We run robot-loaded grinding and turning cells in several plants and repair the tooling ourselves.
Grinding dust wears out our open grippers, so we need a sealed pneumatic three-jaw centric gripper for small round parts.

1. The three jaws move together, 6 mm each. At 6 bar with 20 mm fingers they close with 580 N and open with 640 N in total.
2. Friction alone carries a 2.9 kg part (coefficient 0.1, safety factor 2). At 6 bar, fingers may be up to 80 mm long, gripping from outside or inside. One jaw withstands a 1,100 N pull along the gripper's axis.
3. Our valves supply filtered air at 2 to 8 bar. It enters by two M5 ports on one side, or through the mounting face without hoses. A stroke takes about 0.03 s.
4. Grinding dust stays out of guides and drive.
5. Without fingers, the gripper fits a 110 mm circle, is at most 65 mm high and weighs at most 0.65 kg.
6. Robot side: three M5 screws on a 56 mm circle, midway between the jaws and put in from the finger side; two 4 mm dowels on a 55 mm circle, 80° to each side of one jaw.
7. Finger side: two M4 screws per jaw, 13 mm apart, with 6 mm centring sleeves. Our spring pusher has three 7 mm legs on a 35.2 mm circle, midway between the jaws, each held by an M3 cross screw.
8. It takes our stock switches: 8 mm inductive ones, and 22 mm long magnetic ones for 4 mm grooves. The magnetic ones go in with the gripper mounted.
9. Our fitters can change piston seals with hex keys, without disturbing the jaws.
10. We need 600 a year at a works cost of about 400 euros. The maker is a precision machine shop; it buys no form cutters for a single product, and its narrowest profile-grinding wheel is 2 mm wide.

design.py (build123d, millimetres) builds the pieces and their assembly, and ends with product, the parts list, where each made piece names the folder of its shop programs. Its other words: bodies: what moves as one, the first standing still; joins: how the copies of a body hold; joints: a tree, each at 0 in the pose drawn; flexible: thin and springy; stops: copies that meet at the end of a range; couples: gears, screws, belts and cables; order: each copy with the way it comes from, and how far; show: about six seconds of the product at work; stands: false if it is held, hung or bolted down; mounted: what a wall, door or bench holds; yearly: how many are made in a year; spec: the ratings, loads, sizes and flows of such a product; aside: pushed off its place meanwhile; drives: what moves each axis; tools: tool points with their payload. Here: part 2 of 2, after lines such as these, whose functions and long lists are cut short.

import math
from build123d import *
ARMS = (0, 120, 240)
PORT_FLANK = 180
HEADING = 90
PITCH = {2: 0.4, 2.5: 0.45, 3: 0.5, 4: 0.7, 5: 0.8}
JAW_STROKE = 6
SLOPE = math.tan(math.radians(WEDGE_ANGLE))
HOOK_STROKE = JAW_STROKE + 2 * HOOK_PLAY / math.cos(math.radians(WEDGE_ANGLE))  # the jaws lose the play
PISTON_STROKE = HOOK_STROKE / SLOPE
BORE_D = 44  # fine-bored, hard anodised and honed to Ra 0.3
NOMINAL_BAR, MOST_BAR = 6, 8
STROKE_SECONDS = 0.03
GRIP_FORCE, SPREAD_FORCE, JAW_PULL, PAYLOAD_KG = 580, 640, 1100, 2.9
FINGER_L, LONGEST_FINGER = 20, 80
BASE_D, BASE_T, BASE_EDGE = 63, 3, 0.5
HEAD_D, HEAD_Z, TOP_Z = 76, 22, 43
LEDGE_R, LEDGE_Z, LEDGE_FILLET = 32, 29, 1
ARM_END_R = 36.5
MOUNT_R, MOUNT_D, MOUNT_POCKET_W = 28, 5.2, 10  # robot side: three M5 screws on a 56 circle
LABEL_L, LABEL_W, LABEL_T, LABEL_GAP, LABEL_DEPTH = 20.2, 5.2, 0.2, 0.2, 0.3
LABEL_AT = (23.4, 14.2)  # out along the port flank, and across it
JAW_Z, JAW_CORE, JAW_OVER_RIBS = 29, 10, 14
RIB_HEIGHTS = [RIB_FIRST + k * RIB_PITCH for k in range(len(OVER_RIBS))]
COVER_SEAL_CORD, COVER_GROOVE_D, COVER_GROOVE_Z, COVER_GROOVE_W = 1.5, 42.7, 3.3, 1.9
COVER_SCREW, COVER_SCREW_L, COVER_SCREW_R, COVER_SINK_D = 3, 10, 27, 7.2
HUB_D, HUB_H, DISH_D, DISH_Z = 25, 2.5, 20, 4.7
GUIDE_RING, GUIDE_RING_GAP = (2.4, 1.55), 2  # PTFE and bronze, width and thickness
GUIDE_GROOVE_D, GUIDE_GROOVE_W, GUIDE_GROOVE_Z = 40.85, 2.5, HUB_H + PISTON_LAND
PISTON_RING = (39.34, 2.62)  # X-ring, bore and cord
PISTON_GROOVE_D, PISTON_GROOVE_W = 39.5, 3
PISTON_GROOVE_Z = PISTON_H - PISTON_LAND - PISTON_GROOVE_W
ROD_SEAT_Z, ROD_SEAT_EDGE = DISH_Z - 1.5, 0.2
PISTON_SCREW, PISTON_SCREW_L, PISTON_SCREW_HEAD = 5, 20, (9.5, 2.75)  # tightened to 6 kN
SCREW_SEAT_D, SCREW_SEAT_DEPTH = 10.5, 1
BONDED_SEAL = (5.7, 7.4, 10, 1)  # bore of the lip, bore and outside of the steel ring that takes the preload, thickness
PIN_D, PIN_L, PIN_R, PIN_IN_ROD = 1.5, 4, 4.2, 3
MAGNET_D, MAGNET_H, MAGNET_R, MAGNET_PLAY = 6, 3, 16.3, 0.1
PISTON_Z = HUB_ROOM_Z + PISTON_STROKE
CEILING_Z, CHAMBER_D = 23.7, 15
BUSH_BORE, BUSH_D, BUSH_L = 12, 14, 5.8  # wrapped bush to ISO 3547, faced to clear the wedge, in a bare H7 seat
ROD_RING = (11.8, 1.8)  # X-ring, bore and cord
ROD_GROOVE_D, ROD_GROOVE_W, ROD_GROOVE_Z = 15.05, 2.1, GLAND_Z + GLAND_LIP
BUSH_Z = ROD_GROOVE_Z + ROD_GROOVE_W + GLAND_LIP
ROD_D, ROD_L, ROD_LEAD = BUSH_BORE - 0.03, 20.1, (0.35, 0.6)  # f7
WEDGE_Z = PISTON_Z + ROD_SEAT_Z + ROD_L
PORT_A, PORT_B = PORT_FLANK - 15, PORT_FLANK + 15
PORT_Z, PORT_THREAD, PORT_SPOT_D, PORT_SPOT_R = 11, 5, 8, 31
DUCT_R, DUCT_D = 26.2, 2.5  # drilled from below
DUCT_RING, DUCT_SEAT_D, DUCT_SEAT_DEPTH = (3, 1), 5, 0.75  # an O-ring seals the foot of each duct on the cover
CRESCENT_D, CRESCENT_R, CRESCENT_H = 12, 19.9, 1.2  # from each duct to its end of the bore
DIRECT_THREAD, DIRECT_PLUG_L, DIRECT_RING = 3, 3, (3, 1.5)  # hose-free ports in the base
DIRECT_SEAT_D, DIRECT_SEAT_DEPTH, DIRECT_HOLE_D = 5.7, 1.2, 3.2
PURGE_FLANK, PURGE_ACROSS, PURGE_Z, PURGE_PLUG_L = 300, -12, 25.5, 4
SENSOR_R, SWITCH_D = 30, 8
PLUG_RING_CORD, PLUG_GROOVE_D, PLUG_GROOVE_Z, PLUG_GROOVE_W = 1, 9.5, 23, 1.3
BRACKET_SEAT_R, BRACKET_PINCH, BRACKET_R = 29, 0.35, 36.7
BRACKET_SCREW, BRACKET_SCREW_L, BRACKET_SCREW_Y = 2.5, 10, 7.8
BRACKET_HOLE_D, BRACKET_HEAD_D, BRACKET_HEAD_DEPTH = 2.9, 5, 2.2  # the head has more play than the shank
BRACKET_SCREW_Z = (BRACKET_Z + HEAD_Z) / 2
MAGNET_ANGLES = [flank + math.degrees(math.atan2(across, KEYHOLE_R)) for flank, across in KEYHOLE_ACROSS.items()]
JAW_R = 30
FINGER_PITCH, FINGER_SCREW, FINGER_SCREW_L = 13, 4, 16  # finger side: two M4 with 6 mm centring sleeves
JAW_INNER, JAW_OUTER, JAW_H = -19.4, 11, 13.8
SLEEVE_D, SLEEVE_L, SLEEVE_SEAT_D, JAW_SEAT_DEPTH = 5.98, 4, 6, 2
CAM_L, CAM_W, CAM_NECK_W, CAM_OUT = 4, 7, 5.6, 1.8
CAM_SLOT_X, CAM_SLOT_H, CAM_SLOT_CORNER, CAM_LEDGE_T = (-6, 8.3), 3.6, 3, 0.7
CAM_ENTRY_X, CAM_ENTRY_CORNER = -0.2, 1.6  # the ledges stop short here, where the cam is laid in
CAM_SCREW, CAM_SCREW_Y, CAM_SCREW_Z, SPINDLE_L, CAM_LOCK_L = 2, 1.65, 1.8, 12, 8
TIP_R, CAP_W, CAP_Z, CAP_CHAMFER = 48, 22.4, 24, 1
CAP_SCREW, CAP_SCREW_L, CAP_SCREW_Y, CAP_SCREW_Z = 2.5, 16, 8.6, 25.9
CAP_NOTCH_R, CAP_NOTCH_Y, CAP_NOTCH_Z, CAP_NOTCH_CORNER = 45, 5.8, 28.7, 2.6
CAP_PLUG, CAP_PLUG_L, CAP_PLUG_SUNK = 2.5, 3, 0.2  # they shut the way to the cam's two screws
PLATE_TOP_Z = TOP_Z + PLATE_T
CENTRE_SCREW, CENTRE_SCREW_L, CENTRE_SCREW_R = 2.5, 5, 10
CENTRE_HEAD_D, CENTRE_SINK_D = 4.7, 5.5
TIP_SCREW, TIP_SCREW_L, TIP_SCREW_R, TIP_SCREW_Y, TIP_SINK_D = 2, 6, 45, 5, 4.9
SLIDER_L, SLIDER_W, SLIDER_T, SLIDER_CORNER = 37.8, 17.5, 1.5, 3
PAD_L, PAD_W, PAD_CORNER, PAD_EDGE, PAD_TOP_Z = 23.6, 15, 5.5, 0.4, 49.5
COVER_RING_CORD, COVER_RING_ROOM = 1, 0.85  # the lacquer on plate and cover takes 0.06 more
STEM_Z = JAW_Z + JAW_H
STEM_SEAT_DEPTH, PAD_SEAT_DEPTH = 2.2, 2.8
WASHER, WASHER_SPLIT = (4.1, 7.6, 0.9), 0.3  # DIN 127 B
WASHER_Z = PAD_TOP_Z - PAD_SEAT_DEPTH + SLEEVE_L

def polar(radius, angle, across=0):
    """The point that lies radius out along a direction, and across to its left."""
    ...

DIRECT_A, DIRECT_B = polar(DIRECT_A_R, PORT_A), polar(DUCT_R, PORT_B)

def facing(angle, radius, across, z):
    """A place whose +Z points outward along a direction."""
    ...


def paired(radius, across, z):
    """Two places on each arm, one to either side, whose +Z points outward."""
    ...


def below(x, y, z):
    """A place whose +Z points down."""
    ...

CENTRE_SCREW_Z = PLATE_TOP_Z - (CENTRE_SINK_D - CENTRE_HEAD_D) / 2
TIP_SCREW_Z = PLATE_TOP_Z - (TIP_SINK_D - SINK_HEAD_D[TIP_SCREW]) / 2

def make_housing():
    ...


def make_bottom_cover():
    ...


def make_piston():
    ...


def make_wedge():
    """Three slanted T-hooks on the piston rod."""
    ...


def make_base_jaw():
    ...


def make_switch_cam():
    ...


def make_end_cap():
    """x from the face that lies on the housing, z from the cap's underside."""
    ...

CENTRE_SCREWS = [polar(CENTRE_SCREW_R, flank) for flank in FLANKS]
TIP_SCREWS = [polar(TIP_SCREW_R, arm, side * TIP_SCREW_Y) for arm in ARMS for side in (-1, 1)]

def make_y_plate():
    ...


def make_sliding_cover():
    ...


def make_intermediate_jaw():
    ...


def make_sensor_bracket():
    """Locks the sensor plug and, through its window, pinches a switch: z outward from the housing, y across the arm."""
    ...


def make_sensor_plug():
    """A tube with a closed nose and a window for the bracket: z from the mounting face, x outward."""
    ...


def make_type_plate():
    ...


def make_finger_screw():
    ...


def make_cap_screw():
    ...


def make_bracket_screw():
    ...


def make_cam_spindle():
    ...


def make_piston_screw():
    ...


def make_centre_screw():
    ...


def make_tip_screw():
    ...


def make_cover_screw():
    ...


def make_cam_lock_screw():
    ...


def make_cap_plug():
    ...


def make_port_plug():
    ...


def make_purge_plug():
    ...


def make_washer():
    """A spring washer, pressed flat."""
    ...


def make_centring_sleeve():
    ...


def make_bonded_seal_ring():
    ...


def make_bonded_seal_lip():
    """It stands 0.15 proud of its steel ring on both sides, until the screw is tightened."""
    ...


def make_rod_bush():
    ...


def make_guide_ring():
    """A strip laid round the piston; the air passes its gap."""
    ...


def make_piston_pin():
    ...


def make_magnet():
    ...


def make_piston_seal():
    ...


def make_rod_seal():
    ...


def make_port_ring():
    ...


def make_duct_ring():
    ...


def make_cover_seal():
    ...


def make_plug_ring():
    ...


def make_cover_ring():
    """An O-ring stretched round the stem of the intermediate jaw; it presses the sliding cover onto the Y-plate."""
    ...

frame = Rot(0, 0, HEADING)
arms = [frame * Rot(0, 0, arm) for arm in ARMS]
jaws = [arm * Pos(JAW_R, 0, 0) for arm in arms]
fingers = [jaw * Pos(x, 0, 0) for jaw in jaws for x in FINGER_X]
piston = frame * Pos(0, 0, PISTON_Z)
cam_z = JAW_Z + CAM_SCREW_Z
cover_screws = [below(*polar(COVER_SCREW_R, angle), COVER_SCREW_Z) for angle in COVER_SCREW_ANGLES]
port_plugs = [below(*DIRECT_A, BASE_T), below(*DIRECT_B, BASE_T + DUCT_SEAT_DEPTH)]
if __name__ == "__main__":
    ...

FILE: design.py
    port_rings = [Pos(*at, DIRECT_SEAT_DEPTH - DIRECT_RING[1] / 2) for at in (DIRECT_A, DIRECT_B)]
    duct_rings = [Pos(*polar(DUCT_R, port), BASE_T + DUCT_SEAT_DEPTH / 2) for port in (PORT_A, PORT_B)]
    magnets = [Pos(*polar(MAGNET_R, angle), HUB_H) for angle in MAGNET_ANGLES]
    cam_lock = facing(0, SENSOR_R + CAM_L / 2 + CAM_LOCK_L, CAM_SCREW_Y, cam_z)
    bracket = facing(0, BRACKET_SEAT_R, 0, BRACKET_SCREW_Z)
    bracket_screws = paired(BRACKET_R - BRACKET_HEAD_DEPTH, BRACKET_SCREW_Y, BRACKET_SCREW_Z)
    label = Pos(*polar(LABEL_AT[0], PORT_FLANK, LABEL_AT[1]), TOP_Z - LABEL_DEPTH) * Rot(0, 0, PORT_FLANK + 90)
    cover_ring_z = PLATE_TOP_Z + SLIDER_T + COVER_RING_ROOM / 2
    base_jaw, switch_cam, end_cap = make_base_jaw(), make_switch_cam(), make_end_cap()
    sliding_cover, intermediate_jaw = make_sliding_cover(), make_intermediate_jaw()
    sensor_bracket, sensor_plug, sleeve = make_sensor_bracket(), make_sensor_plug(), make_centring_sleeve()

    assembly = Compound(children=[
        frame * make_housing(),  # Housing-1
        frame * make_bottom_cover(),  # Bottom cover-1
        Pos(0, 0, COVER_GROOVE_Z + COVER_GROOVE_W / 2) * make_cover_seal(),  # Cover seal-1
        *[frame * place * make_duct_ring() for place in duct_rings],  # Duct O-ring
        *[frame * place * make_cover_screw() for place in cover_screws],  # Cover screw
        *[frame * place * make_port_plug() for place in port_plugs],  # Port plug
        *[frame * place * make_port_ring() for place in port_rings],  # Port O-ring
        frame * facing(PURGE_FLANK, LEDGE_R, PURGE_ACROSS, PURGE_Z) * make_purge_plug(),  # Purge plug-1
        Pos(0, 0, ROD_GROOVE_Z + ROD_GROOVE_W / 2) * make_rod_seal(),  # Rod seal-1
        Pos(0, 0, BUSH_Z) * make_rod_bush(),  # Rod bush-1
        frame * Pos(0, 0, WEDGE_Z) * make_wedge(),  # Wedge-1
        piston * make_piston(),  # Piston-1
        piston * Pos(0, 0, PISTON_GROOVE_Z + PISTON_GROOVE_W / 2) * make_piston_seal(),  # Piston seal-1
        piston * Pos(0, 0, GUIDE_GROOVE_Z + (GUIDE_GROOVE_W - GUIDE_RING[0]) / 2) * make_guide_ring(),  # Guide ring-1
        piston * below(0, 0, SCREW_SEAT_DEPTH) * make_bonded_seal_ring(),  # Bonded seal ring-1
        piston * below(0, 0, SCREW_SEAT_DEPTH) * make_bonded_seal_lip(),  # Bonded seal lip-1
        piston * below(0, 0, SCREW_SEAT_DEPTH - BONDED_SEAL[3]) * make_piston_screw(),  # Piston screw-1
        piston * Pos(PIN_R, 0, ROD_SEAT_Z + PIN_IN_ROD - PIN_L) * make_piston_pin(),  # Piston pin-1
        *[piston * place * make_magnet() for place in magnets],  # Magnet
        *[jaw * Pos(0, 0, JAW_Z) * base_jaw for jaw in jaws],  # Base jaw
        *[arm * Pos(SENSOR_R, 0, cam_z) * switch_cam for arm in arms],  # Switch cam
        *[jaw * facing(0, JAW_OUTER, -CAM_SCREW_Y, cam_z) * make_cam_spindle() for jaw in jaws],  # Cam spindle
        *[arm * cam_lock * make_cam_lock_screw() for arm in arms],  # Cam lock screw
        *[arm * Pos(ARM_END_R, 0, CAP_Z) * end_cap for arm in arms],  # End cap
        *[frame * place * make_cap_screw() for place in paired(CAP_NOTCH_R, CAP_SCREW_Y, CAP_SCREW_Z)],  # Cap screw
        *[frame * place * make_cap_plug() for place in paired(TIP_R - CAP_PLUG_SUNK, CAM_SCREW_Y, cam_z)],  # Cap plug
        *[arm * Pos(SENSOR_R, 0, 0) * sensor_plug for arm in arms],  # Sensor plug
        *[arm * Pos(SENSOR_R, 0, PLUG_GROOVE_Z + PLUG_GROOVE_W / 2) * make_plug_ring() for arm in arms],  # Plug O-ring
        *[arm * bracket * sensor_bracket for arm in arms],  # Sensor bracket
        *[frame * place * make_bracket_screw() for place in bracket_screws],  # Bracket screw
        frame * label * make_type_plate(),  # Type plate-1
        frame * Pos(0, 0, TOP_Z) * make_y_plate(),  # Y-plate-1
        *[frame * Pos(*at, CENTRE_SCREW_Z) * make_centre_screw() for at in CENTRE_SCREWS],  # Centre screw
        *[frame * Pos(*at, TIP_SCREW_Z) * make_tip_screw() for at in TIP_SCREWS],  # Tip screw
        *[jaw * Pos(0, 0, PLATE_TOP_Z) * sliding_cover for jaw in jaws],  # Sliding cover
        *[jaw * Pos(0, 0, cover_ring_z) * make_cover_ring() for jaw in jaws],  # Cover O-ring
        *[jaw * Pos(0, 0, STEM_Z) * intermediate_jaw for jaw in jaws],  # Intermediate jaw
        *[finger * Pos(0, 0, STEM_Z - JAW_SEAT_DEPTH) * sleeve for finger in fingers],  # Centring sleeve
        *[finger * Pos(0, 0, PAD_TOP_Z - PAD_SEAT_DEPTH) * sleeve for finger in fingers],  # Centring sleeve
        *[finger * Pos(0, 0, WASHER_Z) * make_washer() for finger in fingers],  # Washer
        *[finger * Pos(0, 0, WASHER_Z + WASHER[2]) * make_finger_screw() for finger in fingers],  # Finger screw
    ])


def copies(name, *numbers):
    return [f"{name}-{n}" for n in numbers]


def outward(n):
    """The direction of arm n, from 1."""
    return [*polar(1, HEADING + ARMS[n - 1]), 0]


def finger_tip(n, length):
    return [*polar(JAW_R, HEADING + ARMS[n - 1]), PAD_TOP_Z + length]


def pair(n):
    """The numbers of the two copies on arm n."""
    return 2 * n - 1, 2 * n


def male_thread(d, start, length):
    return [{"male": True, "d": d, "pitch": PITCH[d], "from": [0, 0, -start], "to": [0, 0, -length]}]


JAWS = (1, 2, 3)
SIX = range(1, 7)
UP, DOWN = [0, 0, 1], [0, 0, -1]
CAM_LAID_IN = -(CAM_SLOT_X[0] + CAM_ENTRY_X) / 2  # inward of its place
CLOSING_AREA = math.pi / 4 * (BORE_D ** 2 - ROD_D ** 2)
CLOSING_FORCE = round(CLOSING_AREA * NOMINAL_BAR / 10)
OLIVE, DARK = "#a5a387 anodised aluminium", "#5f615e paint"
STAINLESS = {"material": "stainless steel 304", "finish": "stainless steel"}
NITRILE = {"material": "rubber NBR", "finish": "black rubber"}
BONDED_SEAL_NAME = f"bonded seal M{PISTON_SCREW}, {BONDED_SEAL[0]} x {BONDED_SEAL[2]} x {BONDED_SEAL[3]}, nitrile"
JAW_GROUP = ("Base jaw", "Switch cam", "Cam spindle", "Cam lock screw")

# There is nothing electric in the gripper. Its supply is filtered air at 2 to 8 bar from a 5/2 valve in the
# robot cell, which also holds the stop circuit. Switches and their leads are options and are not fitted.
# There is no spring: the grip is lost with the air, so two piloted check valves for the hoses go in the box.
# Two M5 plugs for hose-free supply go with them. Guides, hooks, bore and seals are greased.
product = {
    "name": "Pneumatic three-jaw centric gripper, size 64, dust-tight",
    "yearly": 600,
    "pieces": {
        "Housing": {"folder": "housing", "material": "aluminium 7075-T6", "finish": OLIVE},
        "Bottom cover": {"folder": "bottom_cover", "material": "aluminium 6061-T6", "finish": OLIVE},
        "Piston": {"folder": "piston", "material": "aluminium 6061-T6", "finish": "aluminium"},
        "Wedge": {"folder": "wedge", "material": "case-hardening steel 16MnCr5", "finish": "steel"},
        "Base jaw": {"folder": "base_jaw", "material": "case-hardening steel 16MnCr5", "finish": "steel"},
        "Switch cam": {"folder": "switch_cam", "material": "steel C45", "finish": "blackened steel"},
        "End cap": {"folder": "end_cap", "material": "aluminium 6061-T6", "finish": "#7e8070 anodised aluminium"},
        # Plate and covers are cold-rolled strip, within 0.035 in thickness, with a PTFE lacquer
        "Y-plate": {"folder": "y_plate", "material": "steel DC01", "finish": DARK},
        "Sliding cover": {"folder": "sliding_cover", "material": "steel DC01", "finish": DARK},
        "Intermediate jaw": {"folder": "intermediate_jaw", "material": "aluminium 7075-T6",
                             "finish": "#95946f anodised aluminium"},
        "Sensor bracket": {"folder": "sensor_bracket", "material": "PA6-GF30", "finish": "black plastic"},
        "Sensor plug": {"folder": "sensor_plug", "material": "acetal (POM)", "finish": "black plastic"},
        "Type plate": {"folder": "type_plate", "material": "PET", "finish": "#1c3668 plastic"},
        "Finger screw": {"bought": f"ISO4762 M{FINGER_SCREW}x{FINGER_SCREW_L}"},  # class 8.8, about 3 N m for 4 kN
        "Cap screw": {"bought": f"ISO4762 M{CAP_SCREW}x{CAP_SCREW_L}", "finish": "stainless steel"},
        "Bracket screw": {"bought": f"ISO4762 M{BRACKET_SCREW}x{BRACKET_SCREW_L}", "finish": "stainless steel"},
        "Cam spindle": {"bought": f"ISO4762 M{CAM_SCREW}x{SPINDLE_L}"},
        "Tip screw": {"bought": f"ISO10642 M{TIP_SCREW}x{TIP_SCREW_L}", "finish": "stainless steel"},
        "Cover screw": {"bought": f"ISO10642 M{COVER_SCREW}x{COVER_SCREW_L}", "finish": "stainless steel"},
        "Cam lock screw": {"bought": f"ISO4026 M{CAM_SCREW}x{CAM_LOCK_L}"},
        "Cap plug": {"bought": f"ISO4026 M{CAP_PLUG}x{CAP_PLUG_L}", "finish": "blackened steel"},
        "Port plug": {"bought": f"ISO4026 M{DIRECT_THREAD}x{DIRECT_PLUG_L}"},
        "Purge plug": {"bought": f"ISO4026 M{PORT_THREAD}x{PURGE_PLUG_L}"},
        "Centre screw": {"bought": "countersunk socket screw M2.5 x 5, head 4.7, A2", **STAINLESS,
                         "threads": male_thread(CENTRE_SCREW, (CENTRE_HEAD_D - CENTRE_SCREW) / 2, CENTRE_SCREW_L)},
        "Piston screw": {"bought": f"ISO7380 M{PISTON_SCREW}x{PISTON_SCREW_L}"},  # grade 10.9
        "Washer": {"bought": "spring lock washer M4, DIN 127 B, 4.1 x 7.6 x 0.9, A2", **STAINLESS},
        "Centring sleeve": {"bought": "centring sleeve 6 f7 x 4 for M4, hardened and ground", "material": "stainless steel 420",
                            "finish": "stainless steel"},
        "Bonded seal ring": {"bought": BONDED_SEAL_NAME, "material": "zinc steel", "finish": "zinc steel"},
        "Bonded seal lip": {"bought": BONDED_SEAL_NAME, **NITRILE},
        "Rod bush": {"bought": f"wrapped composite bush {BUSH_BORE} x {BUSH_D} x 6, faced to {BUSH_L}", "finish": "tin-plated steel",
                     "material": "mild steel strip with sintered bronze and PTFE lining", "grams": 1.7},
        "Guide ring": {"bought": f"piston guide ring for bore {BORE_D}, groove {GUIDE_GROOVE_W} x {GUIDE_RING[1]}, PTFE with bronze",
                       "material": "PTFE", "finish": "#5a4a32 plastic", "flexible": True},
        "Piston pin": {"bought": f"spring pin ISO 8752 {PIN_D} x {PIN_L}", "material": "spring steel", "finish": "blackened steel"},
        "Magnet": {"bought": f"MAGNET {MAGNET_D}x{MAGNET_H}"},
        "Piston seal": {"bought": f"X-ring seal {PISTON_RING[0]} x {PISTON_RING[1]}, NBR 70", **NITRILE},
        "Rod seal": {"bought": f"X-ring seal {ROD_RING[0]} x {ROD_RING[1]}, NBR 70", **NITRILE},
        "Cover seal": {"bought": f"O-ring 42 x {COVER_SEAL_CORD}, NBR 70", **NITRILE},
        "Duct O-ring": {"bought": f"ORING {DUCT_RING[0]}x{DUCT_RING[1]}", "material": "rubber NBR"},
        "Plug O-ring": {"bought": f"O-ring 9 x {PLUG_RING_CORD}, NBR 70", **NITRILE},
        "Port O-ring": {"bought": f"ORING {DIRECT_RING[0]}x{DIRECT_RING[1]}", "material": "rubber NBR"},
        "Cover O-ring": {"bought": f"O-ring 18 x {COVER_RING_CORD}, NBR 50", **NITRILE},
    },
    "bodies": {
        "frame": ["Housing-1"],
        "piston": ["Wedge-1", "Piston-1", "Piston seal-1", "Guide ring-1", "Bonded seal ring-1", "Bonded seal lip-1",
                   "Piston screw-1", "Piston pin-1", "Magnet-1", "Magnet-2"],
        **{f"jaw {n}": [f"{name}-{n}" for name in (*JAW_GROUP, "Sliding cover", "Cover O-ring", "Intermediate jaw")]
           + copies("Centring sleeve", *pair(n), *pair(n + 3)) + copies("Washer", *pair(n))
           + copies("Finger screw", *pair(n)) for n in JAWS},
    },
    # The bracket screws are tightened to 0.05 N m. The port O-rings stand 0.3 proud and seal on the robot's adapter.
    # End caps and Y-plate are bedded on flange sealant; the guides breathe 1 cm3 a stroke through the purge port, if it is used.
    "joins": [
        ["Type plate-1", "Housing-1", "glue"],
        ["Rod bush-1", "Housing-1", "press"],
        ["Piston pin-1", "Wedge-1", "press"],
        *[[magnet, "Piston-1", "glue"] for magnet in copies("Magnet", 1, 2)],
        *[[seal, "Bottom cover-1", "press"] for seal in copies("Port O-ring", 1, 2)],
    ],
    # The jaws are drawn midway in the hooks' play and follow it here; in use they move 0.15 less
    "joints": [
        {"name": "piston", "type": "slide", "on": "frame", "moves": "piston", "axis": UP,
         "range": [-PISTON_STROKE, 0], "at": [0, 0, BUSH_Z + BUSH_L / 2]},
        *[{"name": f"jaw {n}", "type": "slide", "on": "frame", "moves": f"jaw {n}", "axis": outward(n),
           "range": [-HOOK_STROKE, 0], "at": [*polar(JAW_R, HEADING + ARMS[n - 1]), JAW_Z + RIB_HEIGHTS[1]]} for n in JAWS],
    ],
    "couples": [{"follows": f"jaw {n}", "drive": "piston", "ratio": SLOPE, "between": [f"Base jaw-{n}", "Wedge-1"]}
                for n in JAWS],
    "stops": [
        {"joint": "piston", "at": 0, "between": ["Piston-1", "Housing-1"]},
        {"joint": "piston", "at": -PISTON_STROKE, "between": ["Piston-1", "Bottom cover-1"]},
    ],
    "drives": [{"joint": "piston", "by": ["Housing-1", "Piston-1"], "rated": CLOSING_FORCE,
                "peak": round(CLOSING_AREA * MOST_BAR / 10), "speed": round(PISTON_STROKE / STROKE_SECONDS), "brake": False}],
    "tools": [{"on": "Housing-1", "at": [0, 0, PAD_TOP_Z + FINGER_L], "payload_kg": PAYLOAD_KG}],
    "order": [
        {"put": ["Housing-1"]},
        {"put": ["Rod seal-1"], "from": UP, "travel": 30},
        {"put": ["Rod bush-1"], "from": UP, "travel": 25},
        {"group": "wedge", "steps": [{"put": ["Wedge-1"]}, {"put": ["Piston pin-1"], "from": DOWN, "travel": 5}]},
        {"put": ["@wedge"], "from": UP, "travel": 30},
        *[step for n in JAWS for step in (
            {"group": f"jaw {n}", "steps": [
                {"put": [f"Base jaw-{n}"]},
                {"put": [f"Switch cam-{n}"], "path": [[-CAM_LAID_IN * v for v in outward(n)], [0, 0, -10]]},
                {"put": [f"Cam spindle-{n}", f"Cam lock screw-{n}"], "from": outward(n), "travel": 15}]},
            {"put": [f"@jaw {n}"], "from": outward(n), "travel": 35,
             "aside": {"Wedge-1": [0, 0, 7], "Piston pin-1": [0, 0, 7]}})],
        {"group": "piston", "steps": [
            {"put": ["Piston-1"]},
            {"put": ["Magnet-1", "Magnet-2"], "from": DOWN, "travel": 10},
            {"put": ["Piston seal-1"], "from": UP, "travel": 10},
            {"put": ["Guide ring-1"], "from": DOWN, "travel": 10}]},
        {"put": ["@piston"], "from": DOWN, "travel": 25},
        {"put": ["Bonded seal ring-1", "Bonded seal lip-1"], "from": DOWN, "travel": 20},
        {"put": ["Piston screw-1"], "from": DOWN, "travel": 35},
        {"put": copies("Duct O-ring", 1, 2), "from": DOWN, "travel": 5},
        {"group": "cover", "steps": [{"put": ["Bottom cover-1"]}, {"put": ["Cover seal-1"], "from": UP, "travel": 6}]},
        {"put": ["@cover"], "from": DOWN, "travel": 10},
        {"put": copies("Cover screw", *SIX) + copies("Port plug", 1, 2), "from": DOWN, "travel": 15},
        {"put": copies("Port O-ring", 1, 2), "from": DOWN, "travel": 5},
        {"put": ["Purge plug-1"], "from": [*polar(1, HEADING + PURGE_FLANK), 0], "travel": 10},
        *[step for n in JAWS for step in (
            {"group": f"plug {n}", "steps": [
                {"put": [f"Sensor plug-{n}"]},
                {"put": [f"Plug O-ring-{n}"], "from": UP, "travel": 6}]},
            {"put": [f"@plug {n}"], "from": DOWN, "travel": 30})],
        *[{"put": put, "from": outward(n), "travel": 20} for n in JAWS for put in (
            [f"Sensor bracket-{n}"], copies("Bracket screw", *pair(n)),
            [f"End cap-{n}"], copies("Cap screw", *pair(n)) + copies("Cap plug", *pair(n)))],
        *[{"put": put, "from": UP, "travel": 20} for put in (
            ["Type plate-1"], ["Y-plate-1"], copies("Centre screw", *JAWS) + copies("Tip screw", *SIX),
            copies("Centring sleeve", *SIX), copies("Sliding cover", *JAWS))],
        *[step for n in JAWS for step in (
            {"group": f"pad {n}", "steps": [
                {"put": [f"Intermediate jaw-{n}"]},
                {"put": [f"Cover O-ring-{n}"], "from": DOWN, "travel": 8}]},
            {"put": [f"@pad {n}"], "from": UP, "travel": 15})],
        *[{"put": put, "from": UP, "travel": 20} for put in (
            copies("Centring sleeve", *range(7, 13)), copies("Washer", *SIX), copies("Finger screw", *SIX))],
    ],
    "show": [
        {"move": {"piston": -PISTON_STROKE}, "seconds": 1.5},
        {"move": {"piston": 0}, "seconds": 1.5},
        {"move": {"piston": -PISTON_STROKE}, "seconds": 0.6},
        {"move": {"piston": -PISTON_STROKE}, "seconds": 1.2},
        {"move": {"piston": 0}, "seconds": 1.2},
    ],
    "stands": False,
    "mounted": ["Housing-1", "Bottom cover-1"],
    "spec": {
        "size": [94, 82, 55],
        "grams": 550,
        "mates": [["Housing-1", "M5"], ["Housing-1", f"PCD {2 * MOUNT_R}"]],
        "work": [{"drive": "piston", "by": "fluid", "out": "jaw 1", "travel": JAW_STROKE,
                  "newtons": round(GRIP_FORCE / 3), "rated": CLOSING_FORCE}],
        "loads": [{"in": "Housing-1", "bar": MOST_BAR},
                  *[{"on": f"Intermediate jaw-{n}", "newtons": round(GRIP_FORCE / 3), "way": outward(n),
                     "at": finger_tip(n, LONGEST_FINGER)} for n in JAWS],
                  {"on": "Intermediate jaw-1", "newtons": round(SPREAD_FORCE / 3 * MOST_BAR / NOMINAL_BAR),
                   "way": [-v for v in outward(1)], "at": finger_tip(1, FINGER_L)},
                  {"on": "Base jaw-1", "newtons": JAW_PULL, "way": UP}],
        "flows": [
            {"of": "air", "bar": MOST_BAR, "in": [*polar(PORT_SPOT_R - 1, HEADING + PORT_A), PORT_Z],
             "out": [0, 0, PISTON_Z - 5], "bore": 1.5},
            {"of": "air", "bar": MOST_BAR, "in": [*polar(PORT_SPOT_R - 1, HEADING + PORT_B), PORT_Z],
             "out": [*polar(CRESCENT_R, HEADING + PORT_B), CEILING_Z - CRESCENT_H / 2],
             "open": {"piston": -PISTON_STROKE}, "bore": 1.5},
        ],
    },
}
